**Background**

Our insect behaviour laboratory wants to see what a walking darkling beetle faces, and to look to either side without steering the animal. We need a camera backpack with a camera that turns, sending its pictures to a phone. We build the packs ourselves, ten a year.

**Goals**

- Pan 30° to each side of straight ahead, with five positions 15° apart; each step takes at most 0.5 s.
- Send greyscale pictures of at least 15,000 pixels over Bluetooth, at least four a second.
- Run for 2 hours on a charge, from a 3.7 V lithium cell, at 18 mW on average.
- Parts for one pack cost at most 600 euros, with no tooling charge.

**Constraints**

- The host weighs 1.13 g. Its wing cases are about 20 mm long and 10 mm wide, with a crown radius of about 6 mm. They stay uncut, and the pack must come off without harm to them.
- The pack weighs at most 0.9 g.
- It fits within 23 mm length, 16 mm width and 15 mm height above the wing cases, with wires, aerial and the camera's swing.
- It stays on under 3 g sideways.
- If the beetle rolls over, the camera bears the weight of beetle and pack, about 18 mN, without damage.
- Use is dry, at 15 to 30 °C, on floors and gentle slopes.
- A flat cell can be exchanged on the bench with hand tools.

**Design reasoning**

**What a beetle's back allows**

Three loads count. A 3 g knock on a pack of about 0.77 g is 23 mN, acting about 4 mm above the wing cases: 0.09 N mm on the mount. A beetle on its back puts 18 mN on the front of the camera. And the camera must turn on almost no power.

The 18 mW budget settles the cell. Two hours need 36 mWh, and a 3.7 V, 10 mAh pouch cell holds 37 mWh. It measures 12 x 12 x 2 mm and weighs 0.44 g with its tabs, more than half the pack, so I take no larger one.

**Turning without a holding current**

A coil with a return spring is simple, but holding an angle with only 5 mA at 3.7 V takes 18.5 mW, the whole budget. A piezo bender is a capacitor and holds its angle on its charge. The price is a converter to 240 V.

The bender is bought: two tapered ceramic plates on a carbon core, 0.25 mm thick, with 0.24 mm of free stroke each way and 0.067 N blocked. Mounting the camera straight on its tip fails, as the tip turns only about 2 x 0.24 / 10.7 = 0.045 rad, or 2.6°. So the tip pushes a short coupler, which swings the camera on a crank 0.3 mm behind the pan axis. Full pan takes 0.17 mm of tip travel one way and 0.14 mm the other.

**Torque at both ends of the swing**

In the middle the bender can give 0.067 N x 0.3 mm = 0.020 N mm. At the ends most of its stroke is spent:

- One way, 0.066 of 0.24 mm is left, or 0.018 N on a lever of 0.36 mm: about 0.0066 N mm.
- The other way, 0.103 mm is left, or 0.029 N on 0.22 mm: about 0.0064 N mm.

Against this stand the pan hinge (0.0017 N mm), the crank hinge (under 0.001), the camera's wires (estimated at 0.002) and the frame's give. I expect about 31° each way. That is almost no reserve, and everything near the hinge is designed around it.

**Film instead of pins**

Pins need play. With 0.02 mm in each of three joints, 0.06 mm of the 0.31 mm total travel would vanish. The hinges are therefore PET film, 0.008 mm thick, bare for 0.2 mm between stiff skins. At 30° the film strains by 0.004 x 0.524 / 0.2 = 1.05%.

The pan film is 3.7 mm high because of the rollover. The 18 mN acts 6.1 mm ahead of the axis, and 0.11 N mm on a strip 3.7 high and 0.008 thick gives 6 MPa. I estimate the tilt at 1°.

**A frame that must not give**

Any flex in the frame is lost stroke. A spine on edge, 12.2 mm long, joins two flanges into a frame 2 mm high. The flanges widen from 1.0 mm at the front to 1.6 mm at the bender's root. Where windows and post holes weaken them most, the blocked force causes about 5 MPa, so stiffness sets their width. I estimate 1.4 N/mm at the linkage.

Carbon laminate would be stiffer and allow narrower flanges. I choose phenolic laminate: it is cheap sheet, which the cost aim calls for, and it insulates beside a 240 V bender. Wider, 0.3 mm thick flanges pay for that.

**Boards on the cell, arm above the boards**

The radio board (6 mm wide), the high-voltage board (5.2 mm) and a 0.8 mm sill between them cover the cell's 12 mm. With the arm beside them on the same level, the swinging head would bring the width to over 16 mm. So the arm stands above, on three carbon rods of 0.3 mm. Sleeves 2.8 mm long set its height, and its underside clears the inductor by 1.45 mm.

**Wires that would stall the bender**

Nine wires cross the pan axis. Ordinary 43 AWG wire, with 0.056 mm of copper, is about (0.056/0.022)^4 = 42 times as stiff as 51 AWG, and would need some 0.08 N mm, four times what the bender has. The moving wires are therefore 51 AWG, arch over the axis, and end on a small terminal strip on the frame. Fixed wires of 43 AWG go on from there. Glue beads keep the fine wires from flexing at their solder.

The arch is the highest thing on the pack, about 13 mm above the wing cases, and would touch the ground first if the beetle rolled over. So a fork of 0.3 mm phenolic sheet stands over it on the frame, with the top of its prongs 1.7 mm above the wires. It is open in the middle, as the arch can rise when the head swings. All 18 mN on the tip of one prong, 5.5 mm long and 0.8 mm wide, gives 8 MPa.

**Camera head**

A bought image sensor, 2.3 mm square, gives 160 x 120 pixels. A bought 1.5 mm lens of 1 mm focal length sits in a hood of flat plates behind a 0.3 mm stop. The hood slides 0.08 mm each way on a spacer for focusing, then black epoxy fixes it and shuts out light. Two rods carry the head and also dowel the layers of the output link.

**Flat parts for ten packs**

Moulded parts would need tooling, which the brief excludes. Apart from the tape wrap, every structural piece we make is flat and laser-cut: phenolic sheet of 0.08 to 0.3 mm, and PET film. Hinged links are cured as whole sheets on two pins and cut free together, so the layers stay aligned. Tabs and slots locate the frame. The boards are 0.25 mm FR4, heavier than flexible circuits but inexpensive in tens.

**Holding on to the wing cases**

A strap would cross the wing cases and legs. A bed of beeswax and pine resin, 5 x 3 mm, sits under the centre of mass and is warmed for removal. The 3 g knock pulls at its edge with 0.09 N mm / 5.6 mm³, about 16 kPa. Three thin plates join it to the cell and stand out on one side as a grip for tweezers.

**Assembly and service**

The camera is focused first, and the linkage is threaded on its rods. The bender's root is potted in the frame. Its tip is glued last, with the head straight ahead, in a slot with 0.15 mm to each side that takes up all earlier errors. The arm then slides down the posts, and the wires from the camera and bender to the boards are soldered. The wires' guard is glued on the frame over them. Only then are the boards stuck on the wrapped cell and its leads soldered; cementing on the beetle comes last. To change the cell, its leads are unsoldered and its tape wrap is peeled off the boards and the mount; the new cell gets a new wrap. A torn hinge means a new arm.

**Check against the brief**

- Pan ±30° in five positions: to be tested; almost no reserve.
- Step within 0.5 s: to be tested, as the converter must charge the bender in that time.
- Pictures: 19,200 pixels, met; four a second over the radio, to be tested while filming, and missed for a third of the time, as none come while camera and radio rest. That miss stays open until either filming without a pause draws under 18 mW, pan steps included, or the laboratory allows the rests, which it must be asked.
- 2 hours at 18 mW: 37 mWh / 18 mW = 2.06 h, almost no reserve. Filming without a pause draws 6 mA, or 22 mW, and would last only 37 mWh / 22 mW = 1.7 h. So I set the controller to rest camera and radio for a third of the time, best while the beetle stands still: 22 mW x 2/3 = 15 mW leaves 3 mW for the pan steps and the controller's own draw. The run is to be tested.
- Mass: budgeted at 0.70 g, and I expect 0.77 g with FR4 boards and the wires' guard; met against 0.9 g, to be confirmed on the scales.
- Size: about 20 x 14 x 14.4 mm with wires, aerial, swing and the wires' guard; met, with 0.6 mm of height left.
- 3 g sideways: 16 kPa in the cement, to be tested, as is clean removal.
- Dry use at 15 to 30 °C: to be tested, with the wax cement at the warm end.
- Gentle slopes: not shown. A side slope of, say, 15° lets the head sag by sin 15° x 2 to 4°, or 0.5 to 1°, which can use up the pan's reserve. The laboratory must name its steepest slope, and the end positions be measured on it.
- Rollover: 6 MPa in the pan film, to be tested. Without their guard, the camera's fine wires would touch the ground first, which may spoil the panning. With the head at 20°, the guard's prongs hold a level floor 1.7 mm off them, and one that also leans on the camera about 0.9 mm. That the wires stay below the prongs and clear of them through the whole swing is to be tested.
- Cell exchange with hand tools: to be tested; it takes a soldering iron, and the wrap must peel off the thin boards without harm.
- Ten a year without tooling: met for the parts we make, as they are laser-cut from sheet or wound from tape; whether the bender's maker charges tooling for its tapered plates must be asked.
- 600 euros: not costed; quotes for the boards, the bender and the other bought parts must be added up before release. Phenolic sheet, FR4 boards and flat parts serve it.

Weak spots: a finger on the camera will break the hinge. With the beetle on its side, the head of about 30 mg sags by an estimated 2 to 4°, so one end position falls short. The camera wires must stay in their arch, or they take more torque.

design.py (build123d, millimetres) builds the pieces and their assembly, and ends with product, the parts list, where each made piece names the folder of its shop programs. Its other words: bodies: what moves as one, the first standing still; joins: how the copies of a body hold; joints: a tree, each at 0 in the pose drawn; flexible: thin and springy; loops: pins that close a linkage; order: each copy with the way it comes from, and how far; show: about six seconds of the product at work; flexes: a piece that bends as the hinge; in_place: wound, tied or threaded where it sits; yearly: how many are made in a year; spec: the ratings, loads, sizes and flows of such a product; drives: what moves each axis; tools: tool points with their payload; harnesses: wires and cables with their ends, holds and runs, cut to length. Part 1 of 2:

FILE: design.py
"""Steerable camera backpack on a darkling beetle: a piezo bender pans the camera through a linkage of film hinges."""

from math import acos, atan2, cos, degrees, dist, radians, sin, tan

from build123d import *


# Laminate: skin, sheet adhesive, film, sheet adhesive, skin. The layers are cured as whole sheets on two pins, and cut free together.
CARBON = "phenolic laminate"
INSULATOR = "phenolic laminate"
POLYIMIDE = "PET"
LAMINATE, SKIN, FILM = 0.2, 0.08, 0.008  # the rest is the two sheets of adhesive
FLANGE_T, FLANGE_SKIN, FRAME_FILM = 0.3, 0.13, 0.023
SHEET, THICK_SHEET = 0.1, 0.3
PLAY, BOND = 0.1, 0.02  # room in slots; a glue line
ROD_D, ROD_HOLE = 0.3, 0.35
FILLET_D, FILLET_L, BEAD_D, BEAD_L, TIP_FILLET_H, TIP_FILLET_L = 0.8, 0.8, 0.68, 0.75, 1.1, 0.6  # glue round the rods and the bender's tip

# Cell and mount
DECK_Z = 19  # top of the wrapped cell
CELL_L, CELL_W, CELL_T, CELL_R = 12, 12, 2, 0.7  # PGEB201212
TAPE, WRAP_L, WRAP_SEAM = 0.05, 11.4, 0.2  # the open seam lets the cell swell
BASE_Z = DECK_Z - CELL_T - 2 * TAPE
LIP_L, LIP_T, LIP_Z, EAR_H = 0.5, 0.3, 0.5, 1.2
TAB_Y, TAB_W, TAB_T, TAB_R, SEAL_L = 1.7, 2, 0.08, 0.7, 0.4
PAD_L, PAD_X, SADDLE_L, SADDLE_X, FOOT_L, FOOT_X = 4.8, -0.75, 6, -0.9, 5.7, -2.15
MOUNT_FAR, MOUNT_NEAR, MOUNT_RAIL = 1.6, -6.6, 0.8  # the plates stand out on one side, as a grip for tweezers
MOUNT_WINDOW_Y, MOUNT_WINDOW_W = -3.3, 2.4
STUB_X, STUB_L = -2.4, 1.1
BED_AT, BED_L, BED_W, BED_T = (0, -0.2), 5, 3, 1.2
FOOT_Z = BASE_Z - 3 * THICK_SHEET

# Arm frame: u runs back from the spine's front shoulder, v from the spine toward the bender
ARM_X, ARM_Y, ARM_Z = -4.9, -0.6, DECK_Z + 4.3
FRAME_L, FRAME_H = 12.2, 2
SPINE_H = FRAME_H - 2 * FLANGE_T
NOSE_L, NOSE_H = 0.7, 0.6
SPINE_WINDOWS, WINDOW_H = [(0.3, 1), (2, 5.2), (5.8, 10)], 1  # the posts are glued to solid skin beside them
SPINE_TABS, SPINE_TAB_L = [3.2, 11.5], 0.6
FLANGE_FRONT_V, FLANGE_REAR_V, LUG_V, RAIL = 0.35, 0.7, 2.4, 0.2
FLANGE_FRONT_BACK, FLANGE_REAR_BACK = 0.65, 0.9  # behind the spine, so that a phenolic frame has 1.4 N/mm at the linkage
FLANGE_WINDOWS = [(4.5, 7.4), (7.7, 9.5), (9.8, 10.4)]
BULKHEAD_V = 1.7

# Bender: 240 V on one plate (d31 320 pm/V) gives 0.24 of free stroke and 0.067 N blocked; against hinges, wires and frame that pans 31 degrees each way
BENDER_V, TIP_U, PLATE_U, ROOT_U, SHOULDER_U, TAIL_U = 1.2, 0.1, 1.6, 10.9, 12, 13.3
TIP_H, ROOT_H, TAIL_H, TERMINAL_L = 0.6, 1.8, 0.9, 0.4
PZT, CORE_T = 0.105, 0.04
CORE_U, NECK_U, CHEEK_T = 0.9, 11.6, 0.2
BENDER_T = CORE_T + 2 * PZT
ROOT_T = BENDER_T + 2 * CHEEK_T
BRIDGE_L, BRIDGE_T, ROOT_BEAD_D, ROOT_BEAD_H = 0.5, 0.05, 1.1, 0.3

# Linkage
PAN, PAN_LIMIT = 20, 30
PAN_U, CRANK = -LAMINATE / 2, LAMINATE + SHEET  # the full pan takes 0.17 of tip travel one way and 0.14 the other
TIP_HINGE_V, PAN_V, CRANK_HINGE_V, ROD_V, WEB_V = 1.75, 2.25, 2.45, 3.1, 3.45
COUPLER = CRANK_HINGE_V - TIP_HINGE_V
HINGE_H, COUPLER_H, HINGE_LAND = 3.7, 2, 0.3  # the pan film spans the whole height, so a tilt stretches it: 18 mN on the hood tilts the head 1 degree
GAP = 0.2  # strains the film under 1.2% at full pan
BULKHEAD_EDGE, TIP_LINK_EDGE = PAN_V - GAP / 2, TIP_HINGE_V - GAP / 2
COUPLER_FROM, COUPLER_TO = TIP_HINGE_V + GAP / 2, CRANK_HINGE_V - GAP / 2
PIVOT_LEAF_FROM, CRANK_LEAF_FROM = PAN_V + GAP / 2, CRANK_HINGE_V + GAP / 2
FRONT_KNEE_V, FRONT_WINDOWS = 1.2, [0.6, 1.3]
TIP_LINK_V, TIP_LINK_H = 0.7, 1.1
TRIM = 0.15  # to each side of the bender's tip in its slot: this joint is glued last, with the head straight ahead, and takes up all other play

# Camera head: distances ahead of the pan axis
ROD_L, ROD_PITCH, HEAD_D = 5.1, 3, 3.9
ROD_OFFSET = ROD_V - PAN_V
YOKE_W, YOKE_H = 0.9, 3.9  # locates the rod ends
BOARD_T = 0.25
CARRIER_W, CARRIER_H = 5, 4.2
OPTIC, DIE_T, GLASS_T = 2.3, 0.3, 0.4
LENS_D, LENS_T, LENS_EDGE, LENS_R = 1.5, 0.8, 0.35, 0.85  # plano-convex, focal length 1
SPACER_T, SPACER_BORE, SPACER_PLAY = 0.2, 1.4, 0.05
FOCUS = 0.08  # the hood slides this far each way on the spacer
APERTURE, STOP_GAP = 0.3, 0.05  # so near the lens's vertex, the stop lights an image circle of 1.57
HOOD_BORE, HOOD_TAB, HOLDER_TAB = OPTIC - 2 * SHEET, 1.3, 0.8
LIGHT_SEAL_T, LIGHT_SEAL_LAP = 0.1, 0.15
SENSOR_D = HEAD_D + BOARD_T
SPACER_D = SENSOR_D + DIE_T + GLASS_T
HOOD_D = SPACER_D + FOCUS
HOLDER_D = HOOD_D + SPACER_T
APERTURE_D = HOLDER_D + LENS_T + STOP_GAP
HOOD_L = APERTURE_D - HOOD_D

# Posts and boards
POST_L, STRIP_POST_L = 6.6, 3.5
POST_Y = ARM_Y + LAMINATE / 2 + ROD_D / 2
FRONT_POST_X, REAR_POST_X, TWIN_PITCH = -3.1, 5.55, 0.55
STRIP_POST_X = FRONT_POST_X - TWIN_PITCH
POST_XS = [FRONT_POST_X, REAR_POST_X - TWIN_PITCH / 2, REAR_POST_X + TWIN_PITCH / 2]
BOARDS_X, BOARD_L, BOOST_L, BOOST_W, RADIO_W = 1.4, 10.6, 11, 5.2, 6
SILL_W, SILL_T, FLOOR_T = 0.8, 0.3, 0.2  # the sill spaces the posts and the boards, and its floor keeps the posts off the cell
SILL_TOP = DECK_Z + FLOOR_T + SILL_T
SLEEVE_D, SLEEVE_L = 0.48, ARM_Z - FRAME_H / 2 - SILL_TOP  # the arm slides down the posts onto these
BOOST_Y, RADIO_Y = POST_Y - (SILL_W + BOOST_W) / 2, POST_Y + (SILL_W + RADIO_W) / 2
STRIP_W, STRIP_L, STRIP_HEEL = 2, 5.3, 0.65  # its heel lies across the upper flange, with the two front posts through it
STRIP_X, STRIP_Y = FRONT_POST_X - TWIN_PITCH / 2, POST_Y - STRIP_HEEL + STRIP_L / 2
STRIP_HOLES = [(side * TWIN_PITCH / 2, STRIP_HEEL - STRIP_L / 2) for side in (-1, 1)]
COIL_AT, COIL_D, COIL_H, COIL_FLANGE, COIL_HUB, WINDING_D = (3.85, 0.75), 3, 1.6, 0.35, 1.2, 2.7

# Wire pads, by net, in each board's own coordinates
CAMERA_NETS = ["SDA", "SCL", "FVLD", "LVLD", "D0", "PCLK", "MCLK", "+2V8", "GND"]
DRIVE_NETS = ["PULL_UP", "PULL_DOWN", "PWM", "GND", "+2V8", "FEEDBACK"]
SENSOR_PADS_X, SENSOR_STAGGER, STRIP_PADS_X, STRIP_PADS_Y = -1.85, 0.15, 0.3, 0.4
SENSOR_PADS = {net: (SENSOR_PADS_X + SENSOR_STAGGER * (-1)**k, 1.4 - 0.35 * k) for k, net in enumerate(reversed(CAMERA_NETS))}  # on its back
STRIP_PADS = [{net: (side * STRIP_PADS_X, STRIP_PADS_Y + 0.4 * (k - 4)) for k, net in enumerate(CAMERA_NETS)} for side in (-1, 1)]
RADIO_CAMERA_PADS = {net: (0.3 + 0.5 * k, -2.45) for k, net in enumerate(CAMERA_NETS)}
RADIO_DRIVE_PADS = {net: (-4.3 + 0.55 * k, -1.7) for k, net in enumerate(DRIVE_NETS)}
RADIO_CELL_PADS = {"GND": (-4.75, -0.9), "CELL": (-4.75, 0.1)}
ANTENNA_PAD = (-1.3, 0.18)
BOOST_DRIVE_PADS = {net: (-0.8 + 0.55 * k, 2.05) for k, net in enumerate(DRIVE_NETS)}
BOOST_BENDER_PADS = {"GND": (-5, -0.72), "HV": (2.1, -0.72), "CORE": (3.65, -2.08)}

# Wires, and the points they are led through; a fan has the ways of its first and last wire
PLAIN_WIRE = {"kind": "1xAWG43 enamelled copper wire", "d": 0.07, "colour": "orange"}
FLEXING_WIRE = {"kind": "1xAWG51 enamelled hard copper-silver wire", "d": 0.03, "colour": "brown"}
WIRE_RISE, WIRE_SLACK = 0.8, 1.02
WIRE_BEAD_L, WIRE_BEAD_W, WIRE_BEAD_H = 3.7, 0.9, 0.3  # glue over both ends of the camera's wires, so that they don't flex at the solder
# The camera's wires are the finer ones and arch over the pan axis, so that they take under a tenth of the bender's torque
CAMERA_LOOP = [(-8.4, -2.4, 25), (-7, -3, 26.5), (-5.2, -2.4, 26.4), (-4.8, -1, 25.5)], [(-8.2, -2.6, 27.1), (-6.6, -2.9, 28), (-5, -1.8, 27.3), (-4.9, 1, 25.6)]
SIGNAL_ARCH = [(-1, 0.8, 24.7), (0.5, 0.9, 23.5), (1.4, 0.8, 21.6)], [(-0.6, 3.2, 24.5), (1.8, 2.2, 23.1), (4.4, 1.2, 21.3)]
DRIVE_ARCH = [(-2.1, 0.7, 20.8), (-0.3, -0.5, 20.8)], [(0.6, 0.8, 21), (2.5, -0.4, 20.9)]
BENDER_WAYS = {"GND": [(-2, -4.2, 21.1), (2, -4, 21.7), (6.6, -3.7, 22.9)], "HV": [(4.6, -3.6, 21.3), (7.4, -1.4, 21.6), (8.6, -0.9, 22.6)], "CORE": [(6.9, -4.6, 20.8), (8.2, -2.8, 21.8)]}
CELL_WAYS = {"GND": [(-5, 0.2, 19.9)], "CELL": [(-5, 2.4, 19.9)]}
LEAD_U = 12.65  # all three leads are fixed on the bare tail, behind the frame
ANTENNA_TURNS, ANTENNA_R, ANTENNA_PITCH, ANTENNA_TIP = 3, 0.5, 0.3, (0.1, 6.3, 22.4)

# Wire guard: a fork over the camera's wires, which keeps the floor off them if the beetle rolls over
GUARD_U, GUARD_L, GUARD_H, GUARD_TAB = 3.6, 1.5, 5.1, 0.7  # its upright stands on solid flange, behind the terminal strip
GUARD_FRONT_U, GUARD_Y, GUARD_W, GUARD_RAIL = -2.7, -0.95, 6.9, 0.8  # the prongs pass to either side of the arch

# The beetle: sections (x, height of the middle, half width, half height)
WING_CASES = [(-9.2, 12.4, 2.4, 2.3), (-8.4, 12.1, 3.4, 3.3), (-7.2, 11.7, 4.1, 4), (-5.4, 11.4, 4.7, 4.2), (-2.4, 11.3, 5, 4.1), (0.7, 11.2, 5.1, 4.1),
              (3.8, 10.8, 4.9, 3.8), (6.3, 10.3, 4.2, 3.2), (7.9, 9.7, 3.3, 2.5), (9.4, 8.8, 2.1, 1.6), (10.9, 7.7, 0.4, 0.3)]
THORAX = [(-15.9, 11.9, 1.8, 1.7), (-15.2, 12.2, 2.4, 2.1), (-14, 12.5, 3.1, 2.5), (-12.4, 12.6, 3.5, 2.9), (-10.6, 12.4, 3.4, 3.2), (-9.5, 12.5, 3, 2.9), (-8.9, 12.5, 2.2, 2.1)]
HEAD = [(-19.1, 9.5, 0.7, 0.6), (-18.5, 10.2, 1.4, 1.3), (-17.6, 10.9, 1.8, 1.7), (-16.6, 11.5, 1.8, 1.7), (-15.3, 12, 1.4, 1.3)]
# Its limbs: joints (x, y, z, radius, swell of the segment that ends there)
LEGS = [
    [(-11.6, -1, 10.4, 1.2, 1), (-12.3, -1.5, 8.4, 0.55, 1.2), (-13.2, -2.2, 7.7, 0.45, 1), (-17.4, -4.5, 7.3, 0.5, 1.6), (-23, -3.7, 1.7, 0.4, 0.85)],
    [(-7.6, -1.4, 9, 1.2, 1), (-8.8, -2.4, 7.5, 0.75, 1.1), (-6.2, -7.5, 9.6, 0.45, 1.45), (-5.8, -9.1, 0.42, 0.38, 0.85)],
    [(-3.2, -1.4, 8.2, 1.2, 1), (-4.8, -2.4, 6.8, 0.5, 1.2), (6.4, -12, 4.9, 0.6, 1.4), (7.1, -13.8, 3.4, 0.42, 0.8), (5.5, -18.5, 0.45, 0.42, 1.1)],
    [(-11.6, 1, 10.4, 1.2, 1), (-12.8, 1.8, 9.2, 0.55, 1.2), (-18.7, 6.8, 10.6, 0.5, 1.6), (-21, 9, 8.1, 0.38, 0.9), (-23.1, 12.5, 1.6, 0.4, 1)],
    [(-7.6, 1.4, 9, 1.2, 1), (-8.2, 3.4, 10, 0.7, 1.1), (-7.8, 7.5, 15.1, 0.5, 1.45), (-6.5, 13, 14.7, 0.38, 0.85)],
    [(-3.2, 1.4, 8.2, 1.2, 1), (-3.6, 2.6, 6.9, 0.6, 1.1), (6.1, 5, 7, 0.55, 1.35), (5.3, -0.4, 0.45, 0.42, 0.9)],
]
SPURS = [
    [(7.8, 0, 8, 1, 1), (9.9, 0, 6.6, 0.9, 1.2), (10.1, 0, 5.2, 0.15, 1)],  # the abdomen's tip
    [(-7.6, -5, 8.4, 0.4, 1), (-7.3, -5.3, 6, 0.06, 1)], [(2.5, -8.7, 5.5, 0.4, 1), (3.7, -9.3, 2.8, 0.06, 1)],
    *[[(-18.6, 0.5 * side, 9.6, 0.25, 1), (-19, 1.2 * side, 8.7, 0.16, 1), (-19.7, 0.6 * side, 8.3, 0.2, 1)] for side in (-1, 1)],  # palps
]
TOE_R, CLAW_L, FEELER_R = 0.36, 1.1, 0.24
TOES = [(-24.8, -3.9, 0.5), (-3.8, -9.2, 0.33), (9.2, -22.1, 0.33), (-24.3, 16.4, 0.33), (-5.3, 16.5, 16.4), (6.1, 3.8, 0.33)]
FEELERS = [[(-17.8, -1.2, 10.2), (-19.6, -2.5, 10.3), (-22.1, -4, 9.9), (-23.7, -5, 9)], [(-17.9, 1.1, 11.2), (-21.7, 3, 11.2), (-23.9, 4.3, 10.2), (-25.4, 4.7, 8.4)]]


def swung(point, centre, angle):
    """A point of the plan, turned about a vertical axis."""
    x, y, a = point[0] - centre[0], point[1] - centre[1], radians(angle)
    return centre[0] + x * cos(a) - y * sin(a), centre[1] + x * sin(a) + y * cos(a)


def bearing(a, b):
    return degrees(atan2(b[1] - a[1], b[0] - a[0])) % 360


ROOT_AT = (ARM_X + ROOT_U, ARM_Y - BENDER_V)
PAN_AT = (ARM_X + PAN_U, ARM_Y - PAN_V)
TIP_REST, CRANK_REST = [(ARM_X + PAN_U + CRANK, ARM_Y - v) for v in (TIP_HINGE_V, CRANK_HINGE_V)]


def linkage(pan):
    """For a pan angle: the turn of the bender and of the coupler, and the places of the tip hinge and the crank hinge."""
    crank = swung(CRANK_REST, PAN_AT, pan)
    arm, span = dist(ROOT_AT, TIP_REST), dist(ROOT_AT, crank)
    bend = bearing(ROOT_AT, crank) - degrees(acos((arm**2 + span**2 - COUPLER**2) / (2 * arm * span))) - bearing(ROOT_AT, TIP_REST)
    tip = swung(TIP_REST, ROOT_AT, bend)
    return bend, bearing(tip, crank) - 270, tip, crank


BEND, SKEW, TIP_AT, CRANK_AT = linkage(PAN)
# Hinge films as they lie: the middle of each gap, and the angle there
PAN_HINGES = [(PAN_V, PAN)]
DRIVE_HINGES = [(TIP_HINGE_V, SKEW - BEND), (CRANK_HINGE_V, PAN - SKEW)]


def hinge_radius(angle):
    return GAP / 2 / tan(radians(abs(angle) / 2))


def span(x0, x1, height, y=0):
    """Corner points of a rectangle from x0 to x1."""
    return [(x0, y - height / 2), (x1, y - height / 2), (x1, y + height / 2), (x0, y + height / 2)]


def mirrored(*stations):
    """Corner points of an outline that is symmetric about X, from its (x, height) stations."""
    return [(x, -h / 2) for x, h in stations] + [(x, h / 2) for x, h in reversed(stations)]


# ---------------------------------------------------------------- mount and cell

def mount_plate(length, foot=False):
    with BuildPart() as plate:
        with BuildSketch():
            with Locations((0, MOUNT_NEAR)):
                Rectangle(length, MOUNT_FAR - MOUNT_NEAR, align=(Align.CENTER, Align.MIN))
            if foot:
                with Locations((STUB_X, MOUNT_NEAR)):
                    Rectangle(THICK_SHEET, STUB_L, align=(Align.CENTER, Align.MAX))
                with Locations((BED_AT[0] - FOOT_X, BED_AT[1])):
                    SlotOverall(BED_L, BED_W)  # a heel over the cement
            with Locations(*[(0, y) for y in ([MOUNT_WINDOW_Y] if foot else [MOUNT_WINDOW_Y, BED_AT[1]])]):
                RectangleRounded(length - 2 * MOUNT_RAIL, MOUNT_WINDOW_W, 0.3, mode=Mode.SUBTRACT)  # lightening windows
        extrude(amount=THICK_SHEET)
    return plate.part


def make_saddle_foot():
    return mount_plate(FOOT_L, foot=True)


def make_saddle_plate():
    return mount_plate(SADDLE_L)


def make_mounting_pad():
    return mount_plate(PAD_L)


def make_cement_bed():
    with BuildPart() as cement:  # it takes the shape of the wing cases, and is warmed to take the pack off
        with BuildSketch(Plane.XY.offset(FOOT_Z)):
            with Locations(BED_AT):
                SlotOverall(BED_L, BED_W)
        extrude(amount=-BED_T)
        add(trunk(WING_CASES), mode=Mode.SUBTRACT)
    return cement.part


def make_cell():
    with BuildPart() as cell:
        with BuildSketch(Plane.YZ):
            with Locations((0, CELL_T / 2)):
                RectangleRounded(CELL_W, CELL_T, CELL_R)
        extrude(amount=CELL_L / 2, both=True)
        fillet(cell.faces().filter_by(Axis.X).edges(), 0.25)
        with Locations((-CELL_L / 2, 0, LIP_Z)):  # the sealed front seam
            Box(LIP_L, CELL_W - 2 * CELL_R, LIP_T, align=(Align.MAX, Align.CENTER, Align.CENTER))
            with GridLocations(1, CELL_W - 2 * CELL_R - LIP_T, 1, 2):  # its corners are turned up with the side seams
                Box(LIP_L, LIP_T, EAR_H, align=(Align.MAX, Align.CENTER, Align.MIN))
            with GridLocations(1, 2 * TAB_Y, 1, 2):  # the tabs are sealed into it
                Box(LIP_L, TAB_W, TAB_T, align=(Align.MAX, Align.CENTER, Align.CENTER), mode=Mode.SUBTRACT)
    return cell.part


def make_tab_seal():
    with BuildPart() as seal:
        Box(SEAL_L, TAB_W + 0.6, LIP_T, align=(Align.MAX, Align.CENTER, Align.CENTER))
        Box(SEAL_L, TAB_W, TAB_T, align=(Align.MAX, Align.CENTER, Align.CENTER), mode=Mode.SUBTRACT)
    return seal.part


def make_cell_tab():
    with BuildPart() as tab:  # curled back over the seam; the charger's hook clip goes through the curl
        with BuildSketch(Plane.XZ):
            with Locations((0, TAB_R)):
                Circle(TAB_R + TAB_T / 2)
                Circle(TAB_R - TAB_T / 2, mode=Mode.SUBTRACT)
            split(bisect_by=Plane.YZ, keep=Keep.BOTTOM)
            Polygon(*span(0, SEAL_L + LIP_L, TAB_T), align=None)
            Polygon(*span(0, SEAL_L + LIP_L - 0.1, TAB_T, 2 * TAB_R), align=None)
        extrude(amount=TAB_W / 2, both=True)
    return tab.part


def make_cell_wrap():
    with BuildPart() as wrap:
        with BuildSketch(Plane.YZ):
            with Locations((0, CELL_T / 2)):
                RectangleRounded(CELL_W + 2 * TAPE, CELL_T + 2 * TAPE, CELL_R + TAPE)
                RectangleRounded(CELL_W, CELL_T, CELL_R, mode=Mode.SUBTRACT)
            Rectangle(WRAP_SEAM, 4 * TAPE, mode=Mode.SUBTRACT)  # seam underneath
        extrude(amount=WRAP_L / 2, both=True)
    return wrap.part


def sill_layer(thickness, posts=()):
    with BuildPart() as sill:
        with BuildSketch():
            Rectangle(BOARD_L, SILL_W)
            for x in posts:
                with Locations((x - BOARDS_X, 0)):
                    Circle(ROD_HOLE / 2, mode=Mode.SUBTRACT)
        extrude(amount=thickness)
    return sill.part


def make_post_sill():
    return sill_layer(SILL_T, POST_XS)


def make_sill_floor():
    return sill_layer(FLOOR_T)


def make_post_sleeve():
    with BuildPart() as sleeve:
        Cylinder(SLEEVE_D / 2, SLEEVE_L, align=(Align.CENTER, Align.CENTER, Align.MIN))
        Hole((ROD_D + BOND) / 2)
    return sleeve.part


def carbon_rod(length):
    with BuildPart() as rod:
        Cylinder(ROD_D / 2, length, align=(Align.CENTER, Align.CENTER, Align.MIN))
        chamfer(rod.edges().filter_by(GeomType.CIRCLE), 0.03)
    return rod.part


def make_post():
    return carbon_rod(POST_L)


def make_strip_post():
    return carbon_rod(STRIP_POST_L)


def make_camera_rod():
    return carbon_rod(ROD_L)


def rod_fillet(count, d):
    """Glue that has run up round the foot of one rod or two."""
    with BuildPart() as glue:
        with GridLocations(TWIN_PITCH, 1, count, 1):
            Cone(FILLET_D / 2, d / 2 + 0.05, FILLET_L, align=(Align.CENTER, Align.CENTER, Align.MIN))
            Hole((d + BOND) / 2)
    return glue.part


def make_rod_fillet():
    return rod_fillet(1, ROD_D)


def make_foot_fillet():
    return rod_fillet(1, SLEEVE_D)


def make_twin_fillet():
    return rod_fillet(2, SLEEVE_D)


def make_top_fillet():
    return rod_fillet(2, ROD_D)


def make_web_bead():
    with BuildPart() as glue:
        Cylinder(BEAD_D / 2, BEAD_L, align=(Align.CENTER, Align.CENTER, Align.MIN))
        fillet(glue.edges().sort_by(Axis.Z)[-1], 0.15)
        Hole((ROD_D + BOND) / 2)
    return glue.part


def make_wire_bead():
    with BuildPart() as glue:
        with BuildSketch():
            SlotOverall(WIRE_BEAD_L, WIRE_BEAD_W, rotation=90)
        extrude(amount=WIRE_BEAD_H)
        fillet(glue.edges().group_by(Axis.Z)[-1], 0.25)
    return glue.part


def make_root_potting():
    """Fills the flanges' slots and the room beside the spine, covers the live edges, and stands as a bead between the lugs. Z is v."""
    outside = BENDER_V + (ROOT_T + PLAY) / 2
    with BuildPart() as glue:
        with BuildSketch(Plane.XY.offset(LAMINATE / 2)):
            Polygon(*span(ROOT_U, FRAME_L, SPINE_H), align=None)
        extrude(amount=outside - LAMINATE / 2)
        with BuildSketch(Plane.XY.offset(outside)):
            Polygon(*span(ROOT_U, SHOULDER_U, FRAME_H), align=None)
        extrude(amount=-ROOT_T - PLAY)
        with Locations(((ROOT_U + FRAME_L) / 2, 0, outside)):
            Cylinder(ROOT_BEAD_D / 2, ROOT_BEAD_H, align=(Align.CENTER, Align.CENTER, Align.MIN))
        fillet(glue.edges().sort_by(Axis.Z)[-1], 0.28)
        with BuildSketch(Plane.XY.offset(BENDER_V)):
            Polygon(*bender_outline(PLATE_U, TAIL_U), align=None)
        extrude(amount=BENDER_T / 2 + BOND, both=True, mode=Mode.SUBTRACT)
        with Locations(*[(0, 0, v) for v in CHEEKS_V]):
            add(make_root_stiffener(), mode=Mode.SUBTRACT)
    return glue.part


def make_tip_fillet():
    with BuildPart() as glue:
        with BuildSketch():
            Rectangle(2 * (TIP_LINK_EDGE - BENDER_V), TIP_FILLET_H)
        with BuildSketch(Plane.XY.offset(-TIP_FILLET_L)):
            Rectangle(BENDER_T + PLAY, TIP_H + PLAY)
        loft()
        Box(BENDER_T + 2 * TRIM, TIP_H + PLAY, LAMINATE, align=(Align.CENTER, Align.CENTER, Align.MIN))  # fills the tip link's slot
        Box(BENDER_T, TIP_H, 2 * TIP_FILLET_L, mode=Mode.SUBTRACT)
    return glue.part


# ---------------------------------------------------------------- arm frame

def spine_layer(thickness, windows=()):
    with BuildPart() as layer:
        with BuildSketch():
            Polygon(*mirrored((-NOSE_L, NOSE_H), (0, NOSE_H), (0, SPINE_H), (FRAME_L, SPINE_H), (FRAME_L, NOSE_H), (FRAME_L + 2 * LAMINATE, NOSE_H)), align=None)
            with Locations(*[(u, 0) for u in SPINE_TABS]):
                Rectangle(SPINE_TAB_L, FRAME_H)
            for window in windows:
                Polygon(*span(*window, WINDOW_H), align=None, mode=Mode.SUBTRACT)
        extrude(amount=thickness)
    return layer.part


def make_spine_skin():
    return spine_layer(SKIN, SPINE_WINDOWS)


def make_spine_film():
    return spine_layer(FRAME_FILM)


def flange_layer(thickness, windows=()):
    """A tapered rail with holes for the posts; its rear lug hooks round the bender's root. Y is -v."""
    edge = lambda u: -FLANGE_FRONT_V - (FLANGE_REAR_V - FLANGE_FRONT_V) * u / ROOT_U
    with BuildPart() as layer:
        with BuildSketch() as outline:
            Polygon((0, FLANGE_FRONT_BACK), (0, edge(0)), (ROOT_U, edge(ROOT_U)), (ROOT_U, -LUG_V), (FRAME_L, -LUG_V), (FRAME_L, FLANGE_REAR_BACK), align=None)
            chamfer(outline.vertices().group_by(Axis.Y)[0], 0.12)
            with Locations((0, -BENDER_V)):
                Polygon(*mirrored((ROOT_U, 2 * (BENDER_V - FLANGE_REAR_V)), (ROOT_U + RAIL, ROOT_T + PLAY), (SHOULDER_U, ROOT_T + PLAY)), align=None, mode=Mode.SUBTRACT)
            with Locations(*[(u, 0) for u in SPINE_TABS]):
                Rectangle(SPINE_TAB_L + PLAY, LAMINATE + 2 * BOND, mode=Mode.SUBTRACT)
            with Locations(*[(x - ARM_X, POST_Y - ARM_Y) for x in (STRIP_POST_X, *POST_XS)]):
                Circle(ROD_HOLE / 2, mode=Mode.SUBTRACT)
            for u0, u1 in windows:
                Polygon((u0, -LAMINATE / 2), (u0, edge(u0) + RAIL), (u1, edge(u1) + RAIL), (u1, -LAMINATE / 2), align=None, mode=Mode.SUBTRACT)
            if windows:
                Polygon(*span(ROOT_U + RAIL, FRAME_L - RAIL, 2 * RAIL, 2 * RAIL - LUG_V), align=None, mode=Mode.SUBTRACT)
        extrude(amount=thickness)
    return layer.part


def make_flange_skin():
    return flange_layer(FLANGE_SKIN, FLANGE_WINDOWS)


def make_flange_film():
    return flange_layer(FRAME_FILM)


def make_root_bulkhead():
    with BuildPart() as bulkhead:  # an insulator: the bender's live tail passes through it
        with BuildSketch():
            Polygon(*span(-FLANGE_REAR_BACK, BULKHEAD_V, FRAME_H), align=None)
            Rectangle(LAMINATE + PLAY, NOSE_H + PLAY, mode=Mode.SUBTRACT)
            with Locations((BENDER_V, 0)):
                Rectangle(BENDER_T + 2 * PLAY, TAIL_H + PLAY, mode=Mode.SUBTRACT)
        extrude(amount=LAMINATE)
    return bulkhead.part


def make_guard_upright():
    with BuildPart() as upright:
        with BuildSketch():
            with Locations((GUARD_U, FRAME_H / 2)):
                Rectangle(GUARD_L, GUARD_H, align=(Align.CENTER, Align.MIN))
                Rectangle(GUARD_TAB, GUARD_H + THICK_SHEET, align=(Align.CENTER, Align.MIN))
        extrude(amount=THICK_SHEET)
    return upright.part


def make_guard_fillet():
    with BuildPart() as glue:  # widens the upright's foot against a push from the side
        with BuildSketch():
            Rectangle(GUARD_L + 3 * PLAY, FILLET_D)
        with BuildSketch(Plane.XY.offset(FILLET_L)):
            Rectangle(GUARD_L + PLAY, THICK_SHEET + PLAY)
        loft()
        Box(GUARD_L, THICK_SHEET, 4 * FILLET_L, mode=Mode.SUBTRACT)
    return glue.part


def make_wire_guard():
    with BuildPart() as guard:  # open in the middle, as the arch can rise when the head swings
        with BuildSketch():
            Polygon(*span(GUARD_FRONT_U, GUARD_U + GUARD_L / 2, GUARD_W, GUARD_Y), align=None)
            Polygon(*span(GUARD_FRONT_U - GUARD_RAIL, GUARD_U - GUARD_L / 2, GUARD_W - 2 * GUARD_RAIL, GUARD_Y), align=None, mode=Mode.SUBTRACT)
            with Locations((GUARD_U, 0)):
                Rectangle(GUARD_TAB + PLAY, THICK_SHEET + 2 * BOND, mode=Mode.SUBTRACT)
        extrude(amount=THICK_SHEET)
    return guard.part


# ---------------------------------------------------------------- bender

def bender_outline(front, rear):
    """A live layer: it tapers toward the tip, and runs unbroken through the clamp to the tail."""
    nose = [(front, TIP_H)] if front < PLATE_U else []
    return mirrored(*nose, (PLATE_U, TIP_H), (ROOT_U, ROOT_H), (NECK_U, ROOT_H), (SHOULDER_U, TAIL_H), (rear, TAIL_H))


def make_bender_core():
    with BuildPart() as core:  # the middle electrode; its bare tail takes the lead
        with BuildSketch():
            Polygon(*bender_outline(CORE_U, TAIL_U), align=None)
        extrude(amount=CORE_T)
    return core.part


def make_piezo_plate():
    with BuildPart() as plate:
        with BuildSketch():
            Polygon(*bender_outline(PLATE_U, TAIL_U - TERMINAL_L), align=None)
        extrude(amount=PZT)
    return plate.part


def make_root_stiffener():
    with BuildPart() as stiffener:  # glass laminate, bonded on the plate
        with BuildSketch():
            Polygon(*span(ROOT_U, SHOULDER_U, ROOT_H), align=None)
        extrude(amount=CHEEK_T - BOND)
    return stiffener.part


def make_tip_stiffener():
    with BuildPart() as stiffener:  # glass laminate; the two close over the core's end
        with BuildSketch(Plane.XZ):
            Polygon((TIP_U, 0), (CORE_U, 0), (CORE_U, CORE_T / 2), (PLATE_U, CORE_T / 2), (PLATE_U, BENDER_T / 2), (TIP_U, BENDER_T / 2), align=None)
            with Locations((PLATE_U, BENDER_T / 2)):  # a bridge laps onto the plate
                Rectangle(BRIDGE_L, BRIDGE_T, align=(Align.CENTER, Align.MIN))
        extrude(amount=TIP_H / 2, both=True)
    return stiffener.part


# ---------------------------------------------------------------- linkage (X is v, Y is up)

def front_bulkhead_sketch():
    with BuildSketch() as outline:
        Polygon(*mirrored((-FLANGE_FRONT_BACK, FRAME_H), (FRONT_KNEE_V, FRAME_H), (BULKHEAD_EDGE - HINGE_LAND, HINGE_H), (BULKHEAD_EDGE, HINGE_H)), align=None)
        Rectangle(LAMINATE + PLAY, NOSE_H + PLAY, mode=Mode.SUBTRACT)
    return outline.sketch


def tip_link_sketch():
    with BuildSketch() as outline:
        Polygon(*mirrored((TIP_LINK_V, TIP_LINK_H), (TIP_LINK_EDGE - HINGE_LAND, COUPLER_H), (TIP_LINK_EDGE, COUPLER_H)), align=None)
        with Locations((BENDER_V, 0)):
            Rectangle(BENDER_T + 2 * TRIM, TIP_H + PLAY, mode=Mode.SUBTRACT)
    return outline.sketch


def coupler_sketch():
    with BuildSketch() as outline:
        Polygon(*span(COUPLER_FROM, COUPLER_TO, COUPLER_H), align=None)
    return outline.sketch


def leaf_sketch(edge):
    """One layer of the output link; the two camera rods dowel the layers together."""
    with BuildSketch() as outline:
        Polygon(*span(edge, WEB_V, HINGE_H), align=None)
        fillet(outline.vertices().group_by(Axis.X)[-1], WEB_V - ROD_V)
        with Locations(*[(ROD_V, z) for z in ROD_ZS]):
            Circle(ROD_HOLE / 2, mode=Mode.SUBTRACT)
    return outline.sketch


def pan_links():
    return [front_bulkhead_sketch(), leaf_sketch(PIVOT_LEAF_FROM)]


def drive_links():
    return [tip_link_sketch(), coupler_sketch(), leaf_sketch(CRANK_LEAF_FROM)]


def make_front_bulkhead_skin():
    with BuildPart() as skin:
        with BuildSketch():
            add(front_bulkhead_sketch())
            with Locations(*[(v, 0) for v in FRONT_WINDOWS]):
                Rectangle(0.45, WINDOW_H, mode=Mode.SUBTRACT)
        extrude(amount=SKIN)
    return skin.part


def link_layer(outline, thickness=SKIN):
    with BuildPart() as layer:
        extrude(outline, amount=thickness)
    return layer.part


def make_tip_link_skin():
    return link_layer(tip_link_sketch())


def make_coupler_skin():
    return link_layer(coupler_sketch())


def make_pivot_leaf_skin():
    return link_layer(leaf_sketch(PIVOT_LEAF_FROM))


def make_crank_leaf_skin():
    return link_layer(leaf_sketch(CRANK_LEAF_FROM))


def make_output_web():
    return link_layer(leaf_sketch(CRANK_LEAF_FROM), SHEET)  # it lies between the two leaves, and its thickness sets the crank's length


def hinge_film(links, hinges, height):
    """One film through all the links, bent across each gap."""
    place = Location()
    with BuildPart() as film:
        extrude(links[0], amount=FILM)
        for (v, angle), link in zip(hinges, links[1:]):
            with BuildSketch(place * Plane((v - GAP / 2, 0, FILM / 2), (0, 1, 0), (1, 0, 0)).location):
                Rectangle(height, FILM)
            revolve(axis=Axis((v - GAP / 2, 0, FILM / 2 - hinge_radius(angle)), (0, 1, 0)).located(place), revolution_arc=angle)
            place = place * Pos(v, 0, FILM / 2) * Rot(0, angle, 0) * Pos(-v, 0, -FILM / 2)
            extrude(place * link, amount=FILM)
    return film.part


def make_pan_film():
    return hinge_film(pan_links(), PAN_HINGES, HINGE_H)


def make_drive_film():
    return hinge_film(drive_links(), DRIVE_HINGES, COUPLER_H)


# ---------------------------------------------------------------- camera head (Z is the optical axis)

def make_head_yoke():
    with BuildPart() as yoke:
        with BuildSketch():
            SlotOverall(YOKE_H, YOKE_W, rotation=90)
            with GridLocations(1, ROD_PITCH, 1, 2):
                Circle(ROD_HOLE / 2, mode=Mode.SUBTRACT)
        extrude(amount=THICK_SHEET)
    return yoke.part


def bare_board(outline, thickness=BOARD_T):
    with BuildPart() as board:
        with BuildSketch():
            Polygon(*outline, align=None)
        extrude(amount=thickness)
    return board.part


def make_sensor_board():
    x, y = CARRIER_W / 2, CARRIER_H / 2
    return bare_board([(-x, 0.45 - y), (0.25 - x, 0.2 - y), (-1.2, 0.2 - y), (-1, -y), (x, -y), (x, y), (0.3 - x, y), (-x, y - 0.3)])


def optic_square(thickness, bore=0, side=OPTIC, notched=False, tabbed=False):
    with BuildPart() as plate:
        with BuildSketch():
            Rectangle(side, side)
            if bore:
                Circle(bore / 2, mode=Mode.SUBTRACT)
            with PolarLocations((OPTIC - SHEET) / 2, 4):
                if notched:
                    Rectangle(SHEET, HOOD_TAB + PLAY, mode=Mode.SUBTRACT)
                if tabbed:
                    Rectangle(SHEET, HOLDER_TAB)
        extrude(amount=thickness)
    return plate.part


def make_image_sensor():
    return optic_square(DIE_T)


def make_sensor_window():
    return optic_square(GLASS_T)


def make_lens_spacer():
    return optic_square(SPACER_T, SPACER_BORE, HOOD_BORE - SPACER_PLAY)


def make_lens_holder():
    return optic_square(THICK_SHEET, LENS_D + 2 * BOND, HOOD_BORE, tabbed=True)  # lens and holder are glued lying on one flat


def make_aperture_plate():
    return optic_square(SHEET, APERTURE, notched=True)


def make_lens():
    with BuildPart() as lens:
        with BuildSketch(Plane.XZ):
            with BuildLine():
                Polyline((0, LENS_T), (0, 0), (LENS_D / 2, 0), (LENS_D / 2, LENS_EDGE))
                RadiusArc((LENS_D / 2, LENS_EDGE), (0, LENS_T), -LENS_R)
            make_face()
        revolve(axis=Axis.Z)
    return lens.part


def make_hood_wall():
    with BuildPart() as wall:  # four alike, each lapping the next one's edge; black glue shuts the seams and slots against light
        with BuildSketch():
            Polygon(*span(-OPTIC / 2, OPTIC / 2 - SHEET, HOOD_L, HOOD_L / 2), align=None)
            Rectangle(HOOD_TAB, HOOD_L + SHEET, align=(Align.CENTER, Align.MIN))
            with Locations((0, HOLDER_D - HOOD_D + THICK_SHEET / 2)):
                Rectangle(HOLDER_TAB + PLAY, THICK_SHEET + 2 * BOND, mode=Mode.SUBTRACT)
        extrude(amount=SHEET)
    return wall.part


def make_light_seal():
    with BuildPart() as glue:  # black epoxy over the edges of die and cover glass; it also fixes the focused hood
        with BuildSketch():
            RectangleRounded(OPTIC + 2 * LIGHT_SEAL_T, OPTIC + 2 * LIGHT_SEAL_T, LIGHT_SEAL_T)
        extrude(amount=HOOD_D + LIGHT_SEAL_LAP - SENSOR_D)
        chamfer(glue.edges().group_by(Axis.Z)[-1], 0.07)
        Box(OPTIC, OPTIC, 2 * OPTIC, mode=Mode.SUBTRACT)
    return glue.part


# ---------------------------------------------------------------- electronics

def make_radio_board():
    x, y = BOARD_L / 2, RADIO_W / 2
    return bare_board([(-x, -2), (0.3 - x, -2.3), (-1.2, -2.3), (-0.3, -y), (x, -y), (x, y - 0.3), (x - 0.3, y), (-3.6, y), (-4.4, 2.2), (-4.4, 1.6), (-x, 0.7)])


def make_boost_board():
    return bare_board(span(-BOOST_L / 2, BOOST_L / 2, BOOST_W))


def make_terminal_strip():
    with BuildPart() as strip:
        with BuildSketch():
            Rectangle(STRIP_W, STRIP_L)
            with Locations(*STRIP_HOLES):
                Circle(ROD_HOLE / 2, mode=Mode.SUBTRACT)
        extrude(amount=BOARD_T)
    return strip.part


def make_inductor_core():
    with BuildPart() as core:
        Cylinder(COIL_D / 2, COIL_H, align=(Align.CENTER, Align.CENTER, Align.MIN))
        fillet(core.edges().sort_by(Axis.Z)[-1], 0.1)
        with BuildSketch(Plane.XY.offset(COIL_FLANGE)):
            Circle(COIL_D / 2)
            Circle(COIL_HUB / 2, mode=Mode.SUBTRACT)
        extrude(amount=COIL_H - 2 * COIL_FLANGE, mode=Mode.SUBTRACT)
    return core.part


def make_inductor_winding():
    with BuildPart() as winding:
        with BuildSketch(Plane.XY.offset(COIL_FLANGE)):
            Circle(WINDING_D / 2)
            Circle(COIL_HUB / 2, mode=Mode.SUBTRACT)
        extrude(amount=COIL_H - 2 * COIL_FLANGE)
        fillet(winding.edges().filter_by(GeomType.CIRCLE).group_by(SortBy.RADIUS)[-1], 0.2)
    return winding.part


# ---------------------------------------------------------------- the host

def limb_segment(start, end, r0, r1, swell):
    """A spindle with blunt ends that reach a little past its two joints."""
    length = dist(start, end)
    with BuildPart() as segment:
        with BuildSketch(Plane.XZ):
            with BuildLine():
                Spline((r0, 0), (swell * (r0 + r1) / 2, 0.6 * length), (0.9 * r1, length))
                Polyline((0.9 * r1, length), (0.5 * r1, length + 0.7 * r1), (0, length + 0.7 * r1), (0, -0.6 * r0), (0.6 * r0, -0.6 * r0), (r0, 0))
            make_face()
        revolve(axis=Axis.Z)
    return Plane(start, z_dir=Vector(end) - Vector(start)) * segment.part


def beaded_segment(start, end, beads, radius):
    """A row of beads: a foot, or a length of a feeler."""
    pitch = dist(start, end) / beads
    waves = [(r * radius, (k + t) * pitch) for k in range(beads) for t, r in ((0.15, 0.6), (0.7, 1), (1.05, 0.9))]
    with BuildPart() as segment:
        with BuildSketch(Plane.XZ):
            Polygon((0, -radius / 3), (radius / 2, -radius / 3), *waves, (0, (beads + 0.3) * pitch), align=None)
        revolve(axis=Axis.Z)
    return Plane(start, z_dir=Vector(end) - Vector(start)) * segment.part


def trunk(rows):
    with BuildPart() as shell:
        for x, z, half_width, half_height in rows:
            with BuildSketch(Plane.YZ.offset(x)):
                with Locations((0, z)):
                    Ellipse(half_width, half_height)
        loft()
    return shell.part


def make_beetle():
    limbs = [limb_segment(a[:3], b[:3], a[3], *b[3:]) for limb in LEGS + SPURS for a, b in zip(limb, limb[1:])]
    for leg, toe in zip(LEGS, TOES):
        stride = (Vector(toe) - Vector(leg[-1][:3])).normalized() * CLAW_L
        limbs += [beaded_segment(leg[-1][:3], toe, 5, TOE_R), *[limb_segment(toe, tuple(Vector(toe) + stride.rotate(Axis.Z, a)), 0.13, 0.05, 1.2) for a in (-35, 35)]]
    limbs += [beaded_segment(a, b, 4, FEELER_R) for feeler in FEELERS for a, b in zip(feeler, feeler[1:])]
    with BuildPart() as beetle:
        for rows in (WING_CASES, THORAX, HEAD):
            add(trunk(rows))
        for limb in limbs:
            add(limb)
    return beetle.part


# ---------------------------------------------------------------- places

def turned(centre, angle):
    return Pos(*centre) * Rot(0, 0, angle) * Pos(-centre[0], -centre[1])


PANNED, BENT = turned(PAN_AT, PAN), turned(ROOT_AT, BEND)
SKEWED = Pos(*TIP_AT) * Rot(0, 0, SKEW) * Pos(-TIP_REST[0], -TIP_REST[1])
SKINS = (-LAMINATE / 2, LAMINATE / 2 - SKIN)


def lengthwise(v):
    """A sheet on edge along the arm, its underside at v."""
    return Plane((ARM_X, ARM_Y - v, ARM_Z), (1, 0, 0), (0, -1, 0)).location


def crosswise(u, v=0):
    """A sheet on edge across the arm, facing forward, its underside at u."""
    return Plane((ARM_X + u, ARM_Y - v, ARM_Z), (0, -1, 0), (-1, 0, 0)).location


def level(z):
    return Pos(ARM_X, ARM_Y, ARM_Z + z)


def on_head(ahead):
    return PANNED * crosswise(PAN_U - ahead, PAN_V)

FLANGE_ZS = (-(FRAME_H - FLANGE_T) / 2, (FRAME_H - FLANGE_T) / 2)
FLANGE_SKINS = (-FLANGE_T / 2, FLANGE_T / 2 - FLANGE_SKIN)
ROD_ZS = (-ROD_PITCH / 2, ROD_PITCH / 2)
FACES_V = (BENDER_V - BENDER_T / 2, BENDER_V + CORE_T / 2)
CHEEKS_V = (BENDER_V - ROOT_T / 2, BENDER_V + BENDER_T / 2 + BOND)
LEAF_FACES = (on_head(LAMINATE / 2), on_head(-CRANK - LAMINATE / 2) * Rot(180, 0, 0))
ON_CELL = Pos(0, 0, BASE_Z + TAPE)
ON_BOOST, ON_RADIO = Pos(BOARDS_X, BOOST_Y, DECK_Z), Pos(BOARDS_X, RADIO_Y, DECK_Z)
ON_STRIP = Pos(STRIP_X, STRIP_Y, ARM_Z + FRAME_H / 2)

if __name__ == "__main__":
    assembly = Compound(children=[
        ON_CELL * make_cell(),  # Cell-1
        *[ON_CELL * Pos(-CELL_L / 2 - LIP_L, y, LIP_Z) * make_tab_seal() for y in (-TAB_Y, TAB_Y)],  # Tab seal
        *[ON_CELL * Pos(-CELL_L / 2 - LIP_L - SEAL_L, y, LIP_Z) * make_cell_tab() for y in (-TAB_Y, TAB_Y)],  # Cell tab
        ON_CELL * make_cell_wrap(),  # Cell wrap-1
        Pos(PAD_X, 0, BASE_Z - THICK_SHEET) * make_mounting_pad(),  # Mounting pad-1
        Pos(SADDLE_X, 0, BASE_Z - 2 * THICK_SHEET) * make_saddle_plate(),  # Saddle plate-1
        Pos(FOOT_X, 0, FOOT_Z) * make_saddle_foot(),  # Saddle foot-1
        Location() * make_cement_bed(),  # Cement bed-1
        Location() * make_beetle(),  # Beetle-1
        ON_BOOST * make_boost_board(),  # Boost board-1
        ON_BOOST * Pos(*COIL_AT, BOARD_T) * make_inductor_core(),  # Inductor core-1
        ON_BOOST * Pos(*COIL_AT, BOARD_T) * make_inductor_winding(),  # Inductor winding-1
        ON_RADIO * make_radio_board(),  # Radio board-1
        Pos(BOARDS_X, POST_Y, DECK_Z) * make_sill_floor(),  # Sill floor-1
        Pos(BOARDS_X, POST_Y, DECK_Z + FLOOR_T) * make_post_sill(),  # Post sill-1
        *[Pos(x, POST_Y, DECK_Z + FLOOR_T) * make_post() for x in POST_XS],  # Post
        *[Pos(x, POST_Y, SILL_TOP) * make_post_sleeve() for x in POST_XS],  # Post sleeve
        Pos(FRONT_POST_X, POST_Y, SILL_TOP) * make_foot_fillet(),  # Foot fillet-1
        Pos(REAR_POST_X, POST_Y, SILL_TOP) * make_twin_fillet(),  # Twin fillet-1
        Pos(STRIP_POST_X, POST_Y, ARM_Z - FRAME_H / 2) * make_strip_post(),  # Strip post-1
        ON_STRIP * make_terminal_strip(),  # Terminal strip-1
        *[Pos(x, POST_Y, ARM_Z + FRAME_H / 2 + z) * make_top_fillet() for x, z in ((STRIP_X, BOARD_T), (REAR_POST_X, 0))],  # Top fillet
        *[lengthwise(s) * make_spine_skin() for s in SKINS],  # Spine skin
        lengthwise(-FRAME_FILM / 2) * make_spine_film(),  # Spine film-1
        *[level(z + s) * make_flange_skin() for z in FLANGE_ZS for s in FLANGE_SKINS],  # Flange skin
        *[level(z - FRAME_FILM / 2) * make_flange_film() for z in FLANGE_ZS],  # Flange film
        crosswise(FRAME_L + LAMINATE) * make_root_bulkhead(),  # Root bulkhead-1
        lengthwise(-THICK_SHEET / 2) * make_guard_upright(),  # Guard upright-1
        level(FRAME_H / 2) * Pos(GUARD_U, 0) * make_guard_fillet(),  # Guard fillet-1
        level(FRAME_H / 2 + GUARD_H) * make_wire_guard(),  # Wire guard-1
        BENT * lengthwise(BENDER_V - CORE_T / 2) * make_bender_core(),  # Bender core-1
        *[BENT * lengthwise(v) * make_piezo_plate() for v in FACES_V],  # Piezo plate
        *[lengthwise(v) * make_root_stiffener() for v in CHEEKS_V],  # Root stiffener
        lengthwise(0) * make_root_potting(),  # Root potting-1
        *[BENT * lengthwise(BENDER_V) * Rot(a, 0, 0) * make_tip_stiffener() for a in (180, 0)],  # Tip stiffener
        *[crosswise(PAN_U - s) * make_front_bulkhead_skin() for s in SKINS],  # Front bulkhead skin
        crosswise(PAN_U + FILM / 2) * make_pan_film(),  # Pan film-1
        *[PANNED * crosswise(PAN_U - s) * make_pivot_leaf_skin() for s in SKINS],  # Pivot leaf skin
        *[BENT * crosswise(PAN_U + CRANK - s) * make_tip_link_skin() for s in SKINS],  # Tip link skin
        BENT * crosswise(PAN_U + CRANK + LAMINATE / 2, BENDER_V) * make_tip_fillet(),  # Tip fillet-1
        BENT * crosswise(PAN_U + CRANK + FILM / 2) * make_drive_film(),  # Drive film-1
        *[SKEWED * crosswise(PAN_U + CRANK - s) * make_coupler_skin() for s in SKINS],  # Coupler skin
        *[PANNED * crosswise(PAN_U + CRANK - s) * make_crank_leaf_skin() for s in SKINS],  # Crank leaf skin
        PANNED * crosswise(PAN_U + CRANK - LAMINATE / 2) * make_output_web(),  # Output web-1
        *[on_head(HEAD_D - ROD_L) * Pos(ROD_OFFSET, z) * make_camera_rod() for z in ROD_ZS],  # Camera rod
        *[face * Pos(ROD_OFFSET, z) * make_web_bead() for face in LEAF_FACES for z in ROD_ZS],  # Web bead
        *[on_head(HEAD_D - THICK_SHEET) * Pos(ROD_OFFSET, z) * Rot(180, 0, 0) * make_rod_fillet() for z in ROD_ZS],  # Rod fillet
        on_head(HEAD_D - THICK_SHEET) * Pos(ROD_OFFSET, 0) * make_head_yoke(),  # Head yoke-1
        on_head(HEAD_D) * make_sensor_board(),  # Sensor board-1
        on_head(SENSOR_D) * make_image_sensor(),  # Image sensor-1
        on_head(SENSOR_D + DIE_T) * make_sensor_window(),  # Sensor window-1
        on_head(SENSOR_D) * make_light_seal(),  # Light seal-1
        on_head(HEAD_D) * Pos(SENSOR_PADS_X, 0) * Rot(180, 0, 0) * make_wire_bead(),  # Wire bead-1
        ON_STRIP * Pos(-WIRE_BEAD_W / 2, STRIP_PADS_Y, BOARD_T) * make_wire_bead(),  # Wire bead-2
        on_head(SPACER_D) * make_lens_spacer(),  # Lens spacer-1
        on_head(HOLDER_D) * make_lens_holder(),  # Lens holder-1
        on_head(HOLDER_D) * make_lens(),  # Lens-1
        *[on_head(HOOD_D) * Rot(0, 0, a) * Pos(0, SHEET - OPTIC / 2) * Rot(90, 0, 0) * make_hood_wall() for a in (0, 90, 180, 270)],  # Hood wall
        on_head(APERTURE_D) * make_aperture_plate(),  # Aperture plate-1
    ])


def made(name, material, finish, **more):
    return {name: {"folder": name.lower().replace(" ", "_"), "material": material, "finish": finish, **more}}


def copies(name, count=2):
    return [f"{name}-{k + 1}" for k in range(count)]


def glued(copy, *others):
    return [[copy, other, "glue"] for other in others]


def put(names, way, travel=4):
    return {"put": [names] if isinstance(names, str) else names, "from": list(way), "travel": travel}


def poured(*names):
    return {"put": list(names), "in_place": "poured"}


BLACK, GREY, YELLOW = "#23232b plastic", "#565a6e plastic", "#d8cc3a plastic"
UP, DOWN, FRONT, REAR, NEAR, FAR = (0, 0, 1), (0, 0, -1), (-1, 0, 0), (1, 0, 0), (0, -1, 0), (0, 1, 0)
AHEAD, ASIDE = (Vector(way).rotate(Axis.Z, PAN) for way in (FRONT, NEAR))
CELL = "lithium polymer pouch cell PGEB201212, 3.7 V 10 mAh"
SENSOR = "image sensor Himax HM01B0, chip-scale package with cover glass"
INDUCTOR = "tapped drum inductor 3 x 1.6, 10 uH, turns 1:10"
BENDER = "piezo bimorph bending actuator, PZT-5H on a carbon core, varnished up to its tail, 250 V 2 x 4 nF, stroke 0.24 each way, 0.067 N blocked"  # bought, as the shop works no ceramic
ROD = f"pultruded carbon fibre rod {ROD_D} x"

# Supply: the cell (3.7 V; 6 mA while filming, 30 mA at most during a step) feeds the radio board's regulator through the cell leads, a fuse and a protector.
# +2V8 (250 mA) feeds the controller and accelerometer (6 mA), the sensor (1.4 mA; signal and camera wires) and the converter (12 mA; drive wires).
# HV (240 V, under 0.3 mA) and CORE go from the boost board to the bender by its three leads; the FEEDBACK drive wire returns both voltages to the controller.
# There is no encoder, brake, fan or stop button; the phone switches the pack off through the protector.
PAD_FACES = {"Sensor board-1": on_head(HEAD_D), "Terminal strip-1": ON_STRIP * Pos(0, 0, BOARD_T),
             "Radio board-1": ON_RADIO * Pos(0, 0, BOARD_T), "Boost board-1": ON_BOOST * Pos(0, 0, BOARD_T)}


def pad_end(board, number, at, out=UP, bead=None, **more):
    """A wire's end, soldered straight onto a pad of the board, bare or under a bead of glue, and its place."""
    return {"board": board, "ref": f"J{number}", "drawn": bead or board, "out": Vector(out).normalized(), **more}, (PAD_FACES[board] * Pos(*at)).position  # a pad, no plug


def soldered_end(copy, at, out):
    """A wire's end, soldered straight onto a tab or an electrode, and its place."""
    return {"on": copy, "by": "solder", "drawn": copy, "at": at.position, "out": Vector(out).normalized()}, at.position  # no plug; silver epoxy on the carbon core


def wire(name, net, start, way, end, amps=0.001, stock=PLAIN_WIRE, after="Top fillet-1", dressed=False):
    (a, a_at), (b, b_at) = start, end
    path = [a_at, a_at + WIRE_RISE * a["out"], *map(Vector, way), b_at + WIRE_RISE * b["out"], b_at]
    length = round((1 if dressed else WIRE_SLACK) * sum((q - p).length for p, q in zip(path, path[1:])), 1)
    return {"name": f"{name} {net}", "after": after, "ends": {"a": a, "b": b}, "runs": [{"via": ["a", length, *way, "b"], "dressed": dressed}],
            "cables": [{"kind": "{colour} {kind}".format(**stock), "d": stock["d"], "from": "a", "to": "b", "cores": [[net, "1", "1", stock["colour"], amps]]}]}  # one strand with no jacket


def fanned(first, last, k, count):
    """The way of wire k in a fan between two ways."""
    return [[round(a + (b - a) * k / (count - 1), 2) for a, b in zip(p, q)] for p, q in zip(first, last)]


def on_bender(u, side):
    return BENT * lengthwise(BENDER_V + side * BENDER_T / 2) * Pos(u, 0)


def harnesses():
    wires, count = [], len(CAMERA_NETS)
    for k, net in enumerate(CAMERA_NETS):
        wires.append(wire("Camera wire", net, pad_end("Sensor board-1", count - k, SENSOR_PADS[net], Vector(UP) - 0.4 * AHEAD + 0.25 * ASIDE, "Wire bead-1"), fanned(*CAMERA_LOOP, k, count),
                          pad_end("Terminal strip-1", k + 1, STRIP_PADS[0][net], (-0.75, -1, 0.3), "Wire bead-2", after="Top fillet-1"), 0.002, FLEXING_WIRE, after="Image sensor-1"))
        wires.append(wire("Signal wire", net, pad_end("Terminal strip-1", k + 11, STRIP_PADS[1][net], (1, -0.2, 0.25)), fanned(*SIGNAL_ARCH, k, count),
                          pad_end("Radio board-1", k + 1, RADIO_CAMERA_PADS[net])))
    for k, net in enumerate(DRIVE_NETS):
        wires.append(wire("Drive wire", net, pad_end("Radio board-1", k + 11, RADIO_DRIVE_PADS[net]), fanned(*DRIVE_ARCH, k, len(DRIVE_NETS)),
                          pad_end("Boost board-1", k + 11, BOOST_DRIVE_PADS[net]), 0.012, after="@converter"))
    bender_ends = {"GND": soldered_end("Piezo plate-2", on_bender(LEAD_U, 1), (0.1, -1, 0)),
                   "HV": soldered_end("Piezo plate-1", on_bender(LEAD_U, -1), (0.5, 1, -0.2)),
                   "CORE": soldered_end("Bender core-1", on_bender(TAIL_U, 0), (0.4, -0.3, -1))}
    for k, (net, at) in enumerate(BOOST_BENDER_PADS.items()):
        wires.append(wire("Bender lead", net, pad_end("Boost board-1", k + 1, at), BENDER_WAYS[net], bender_ends[net]))
    for k, (net, at) in enumerate(RADIO_CELL_PADS.items()):
        tab = ON_CELL * Pos(-CELL_L / 2 - LIP_L, (2 * k - 1) * TAB_Y, LIP_Z + 2 * TAB_R + TAB_T / 2)
        wires.append(wire("Cell lead", net, soldered_end(f"Cell tab-{k + 1}", tab, (0.8, 0, 0.6)), CELL_WAYS[net], pad_end("Radio board-1", k + 21, at, (-0.8, 0, 0.6)), 0.03, after="@deck"))
    tip = Vector(ANTENNA_TIP)
    foot = pad_end("Radio board-1", 31, ANTENNA_PAD, (0, 1, 1))
    helix = Helix(ANTENNA_PITCH, ANTENNA_TURNS * ANTENNA_PITCH, ANTENNA_R, foot[1] + WIRE_RISE * foot[0]["out"] - (ANTENNA_R, 0, 0))
    turns = [list(helix @ (k / (8 * ANTENNA_TURNS))) for k in range(8 * ANTENNA_TURNS + 1)]
    wires.append(wire("Antenna", "AERIAL", foot, turns, ({"by": "open", "at": tip, "out": (helix @ 1 - tip).normalized()}, tip), after="Radio board-1", dressed=True))
    return wires


product = {
    "name": "Beetle-mounted steerable camera backpack",
    "yearly": 10,
    "pieces": {
        "Beetle": {"bought": "live darkling beetle, the host", "finish": "#33334d plastic", "grams": 1.13},
        "Cell": {"bought": CELL, "finish": "aluminium", "grams": 0.43},
        "Tab seal": {"bought": CELL, "finish": "black plastic", "grams": 0.001},
        "Cell tab": {"bought": CELL, "finish": "nickel", "grams": 0.004},
        **made("Cell wrap", "PET", "#e6dc3c plastic", flexible=True),
        **made("Mounting pad", CARBON, GREY),
        **made("Saddle plate", CARBON, BLACK),
        **made("Saddle foot", CARBON, BLACK),
        "Cement bed": {"bought": "insect cement of beeswax and pine resin, one drop", "material": "resin", "finish": BLACK, "grams": 0.01},
        **made("Boost board", "FR4", "#6b4430 plastic"),
        **made("Radio board", "FR4", "#6b4430 plastic"),
        **made("Sensor board", "FR4", "#a89a5a plastic"),
        **made("Terminal strip", "FR4", "#d6d0a8 plastic"),
        "Inductor core": {"bought": INDUCTOR, "finish": "#3c4058 plastic", "grams": 0.027},
        "Inductor winding": {"bought": INDUCTOR, "finish": "copper", "grams": 0.018},
        **made("Sill floor", INSULATOR, BLACK),
        **made("Post sill", INSULATOR, BLACK),
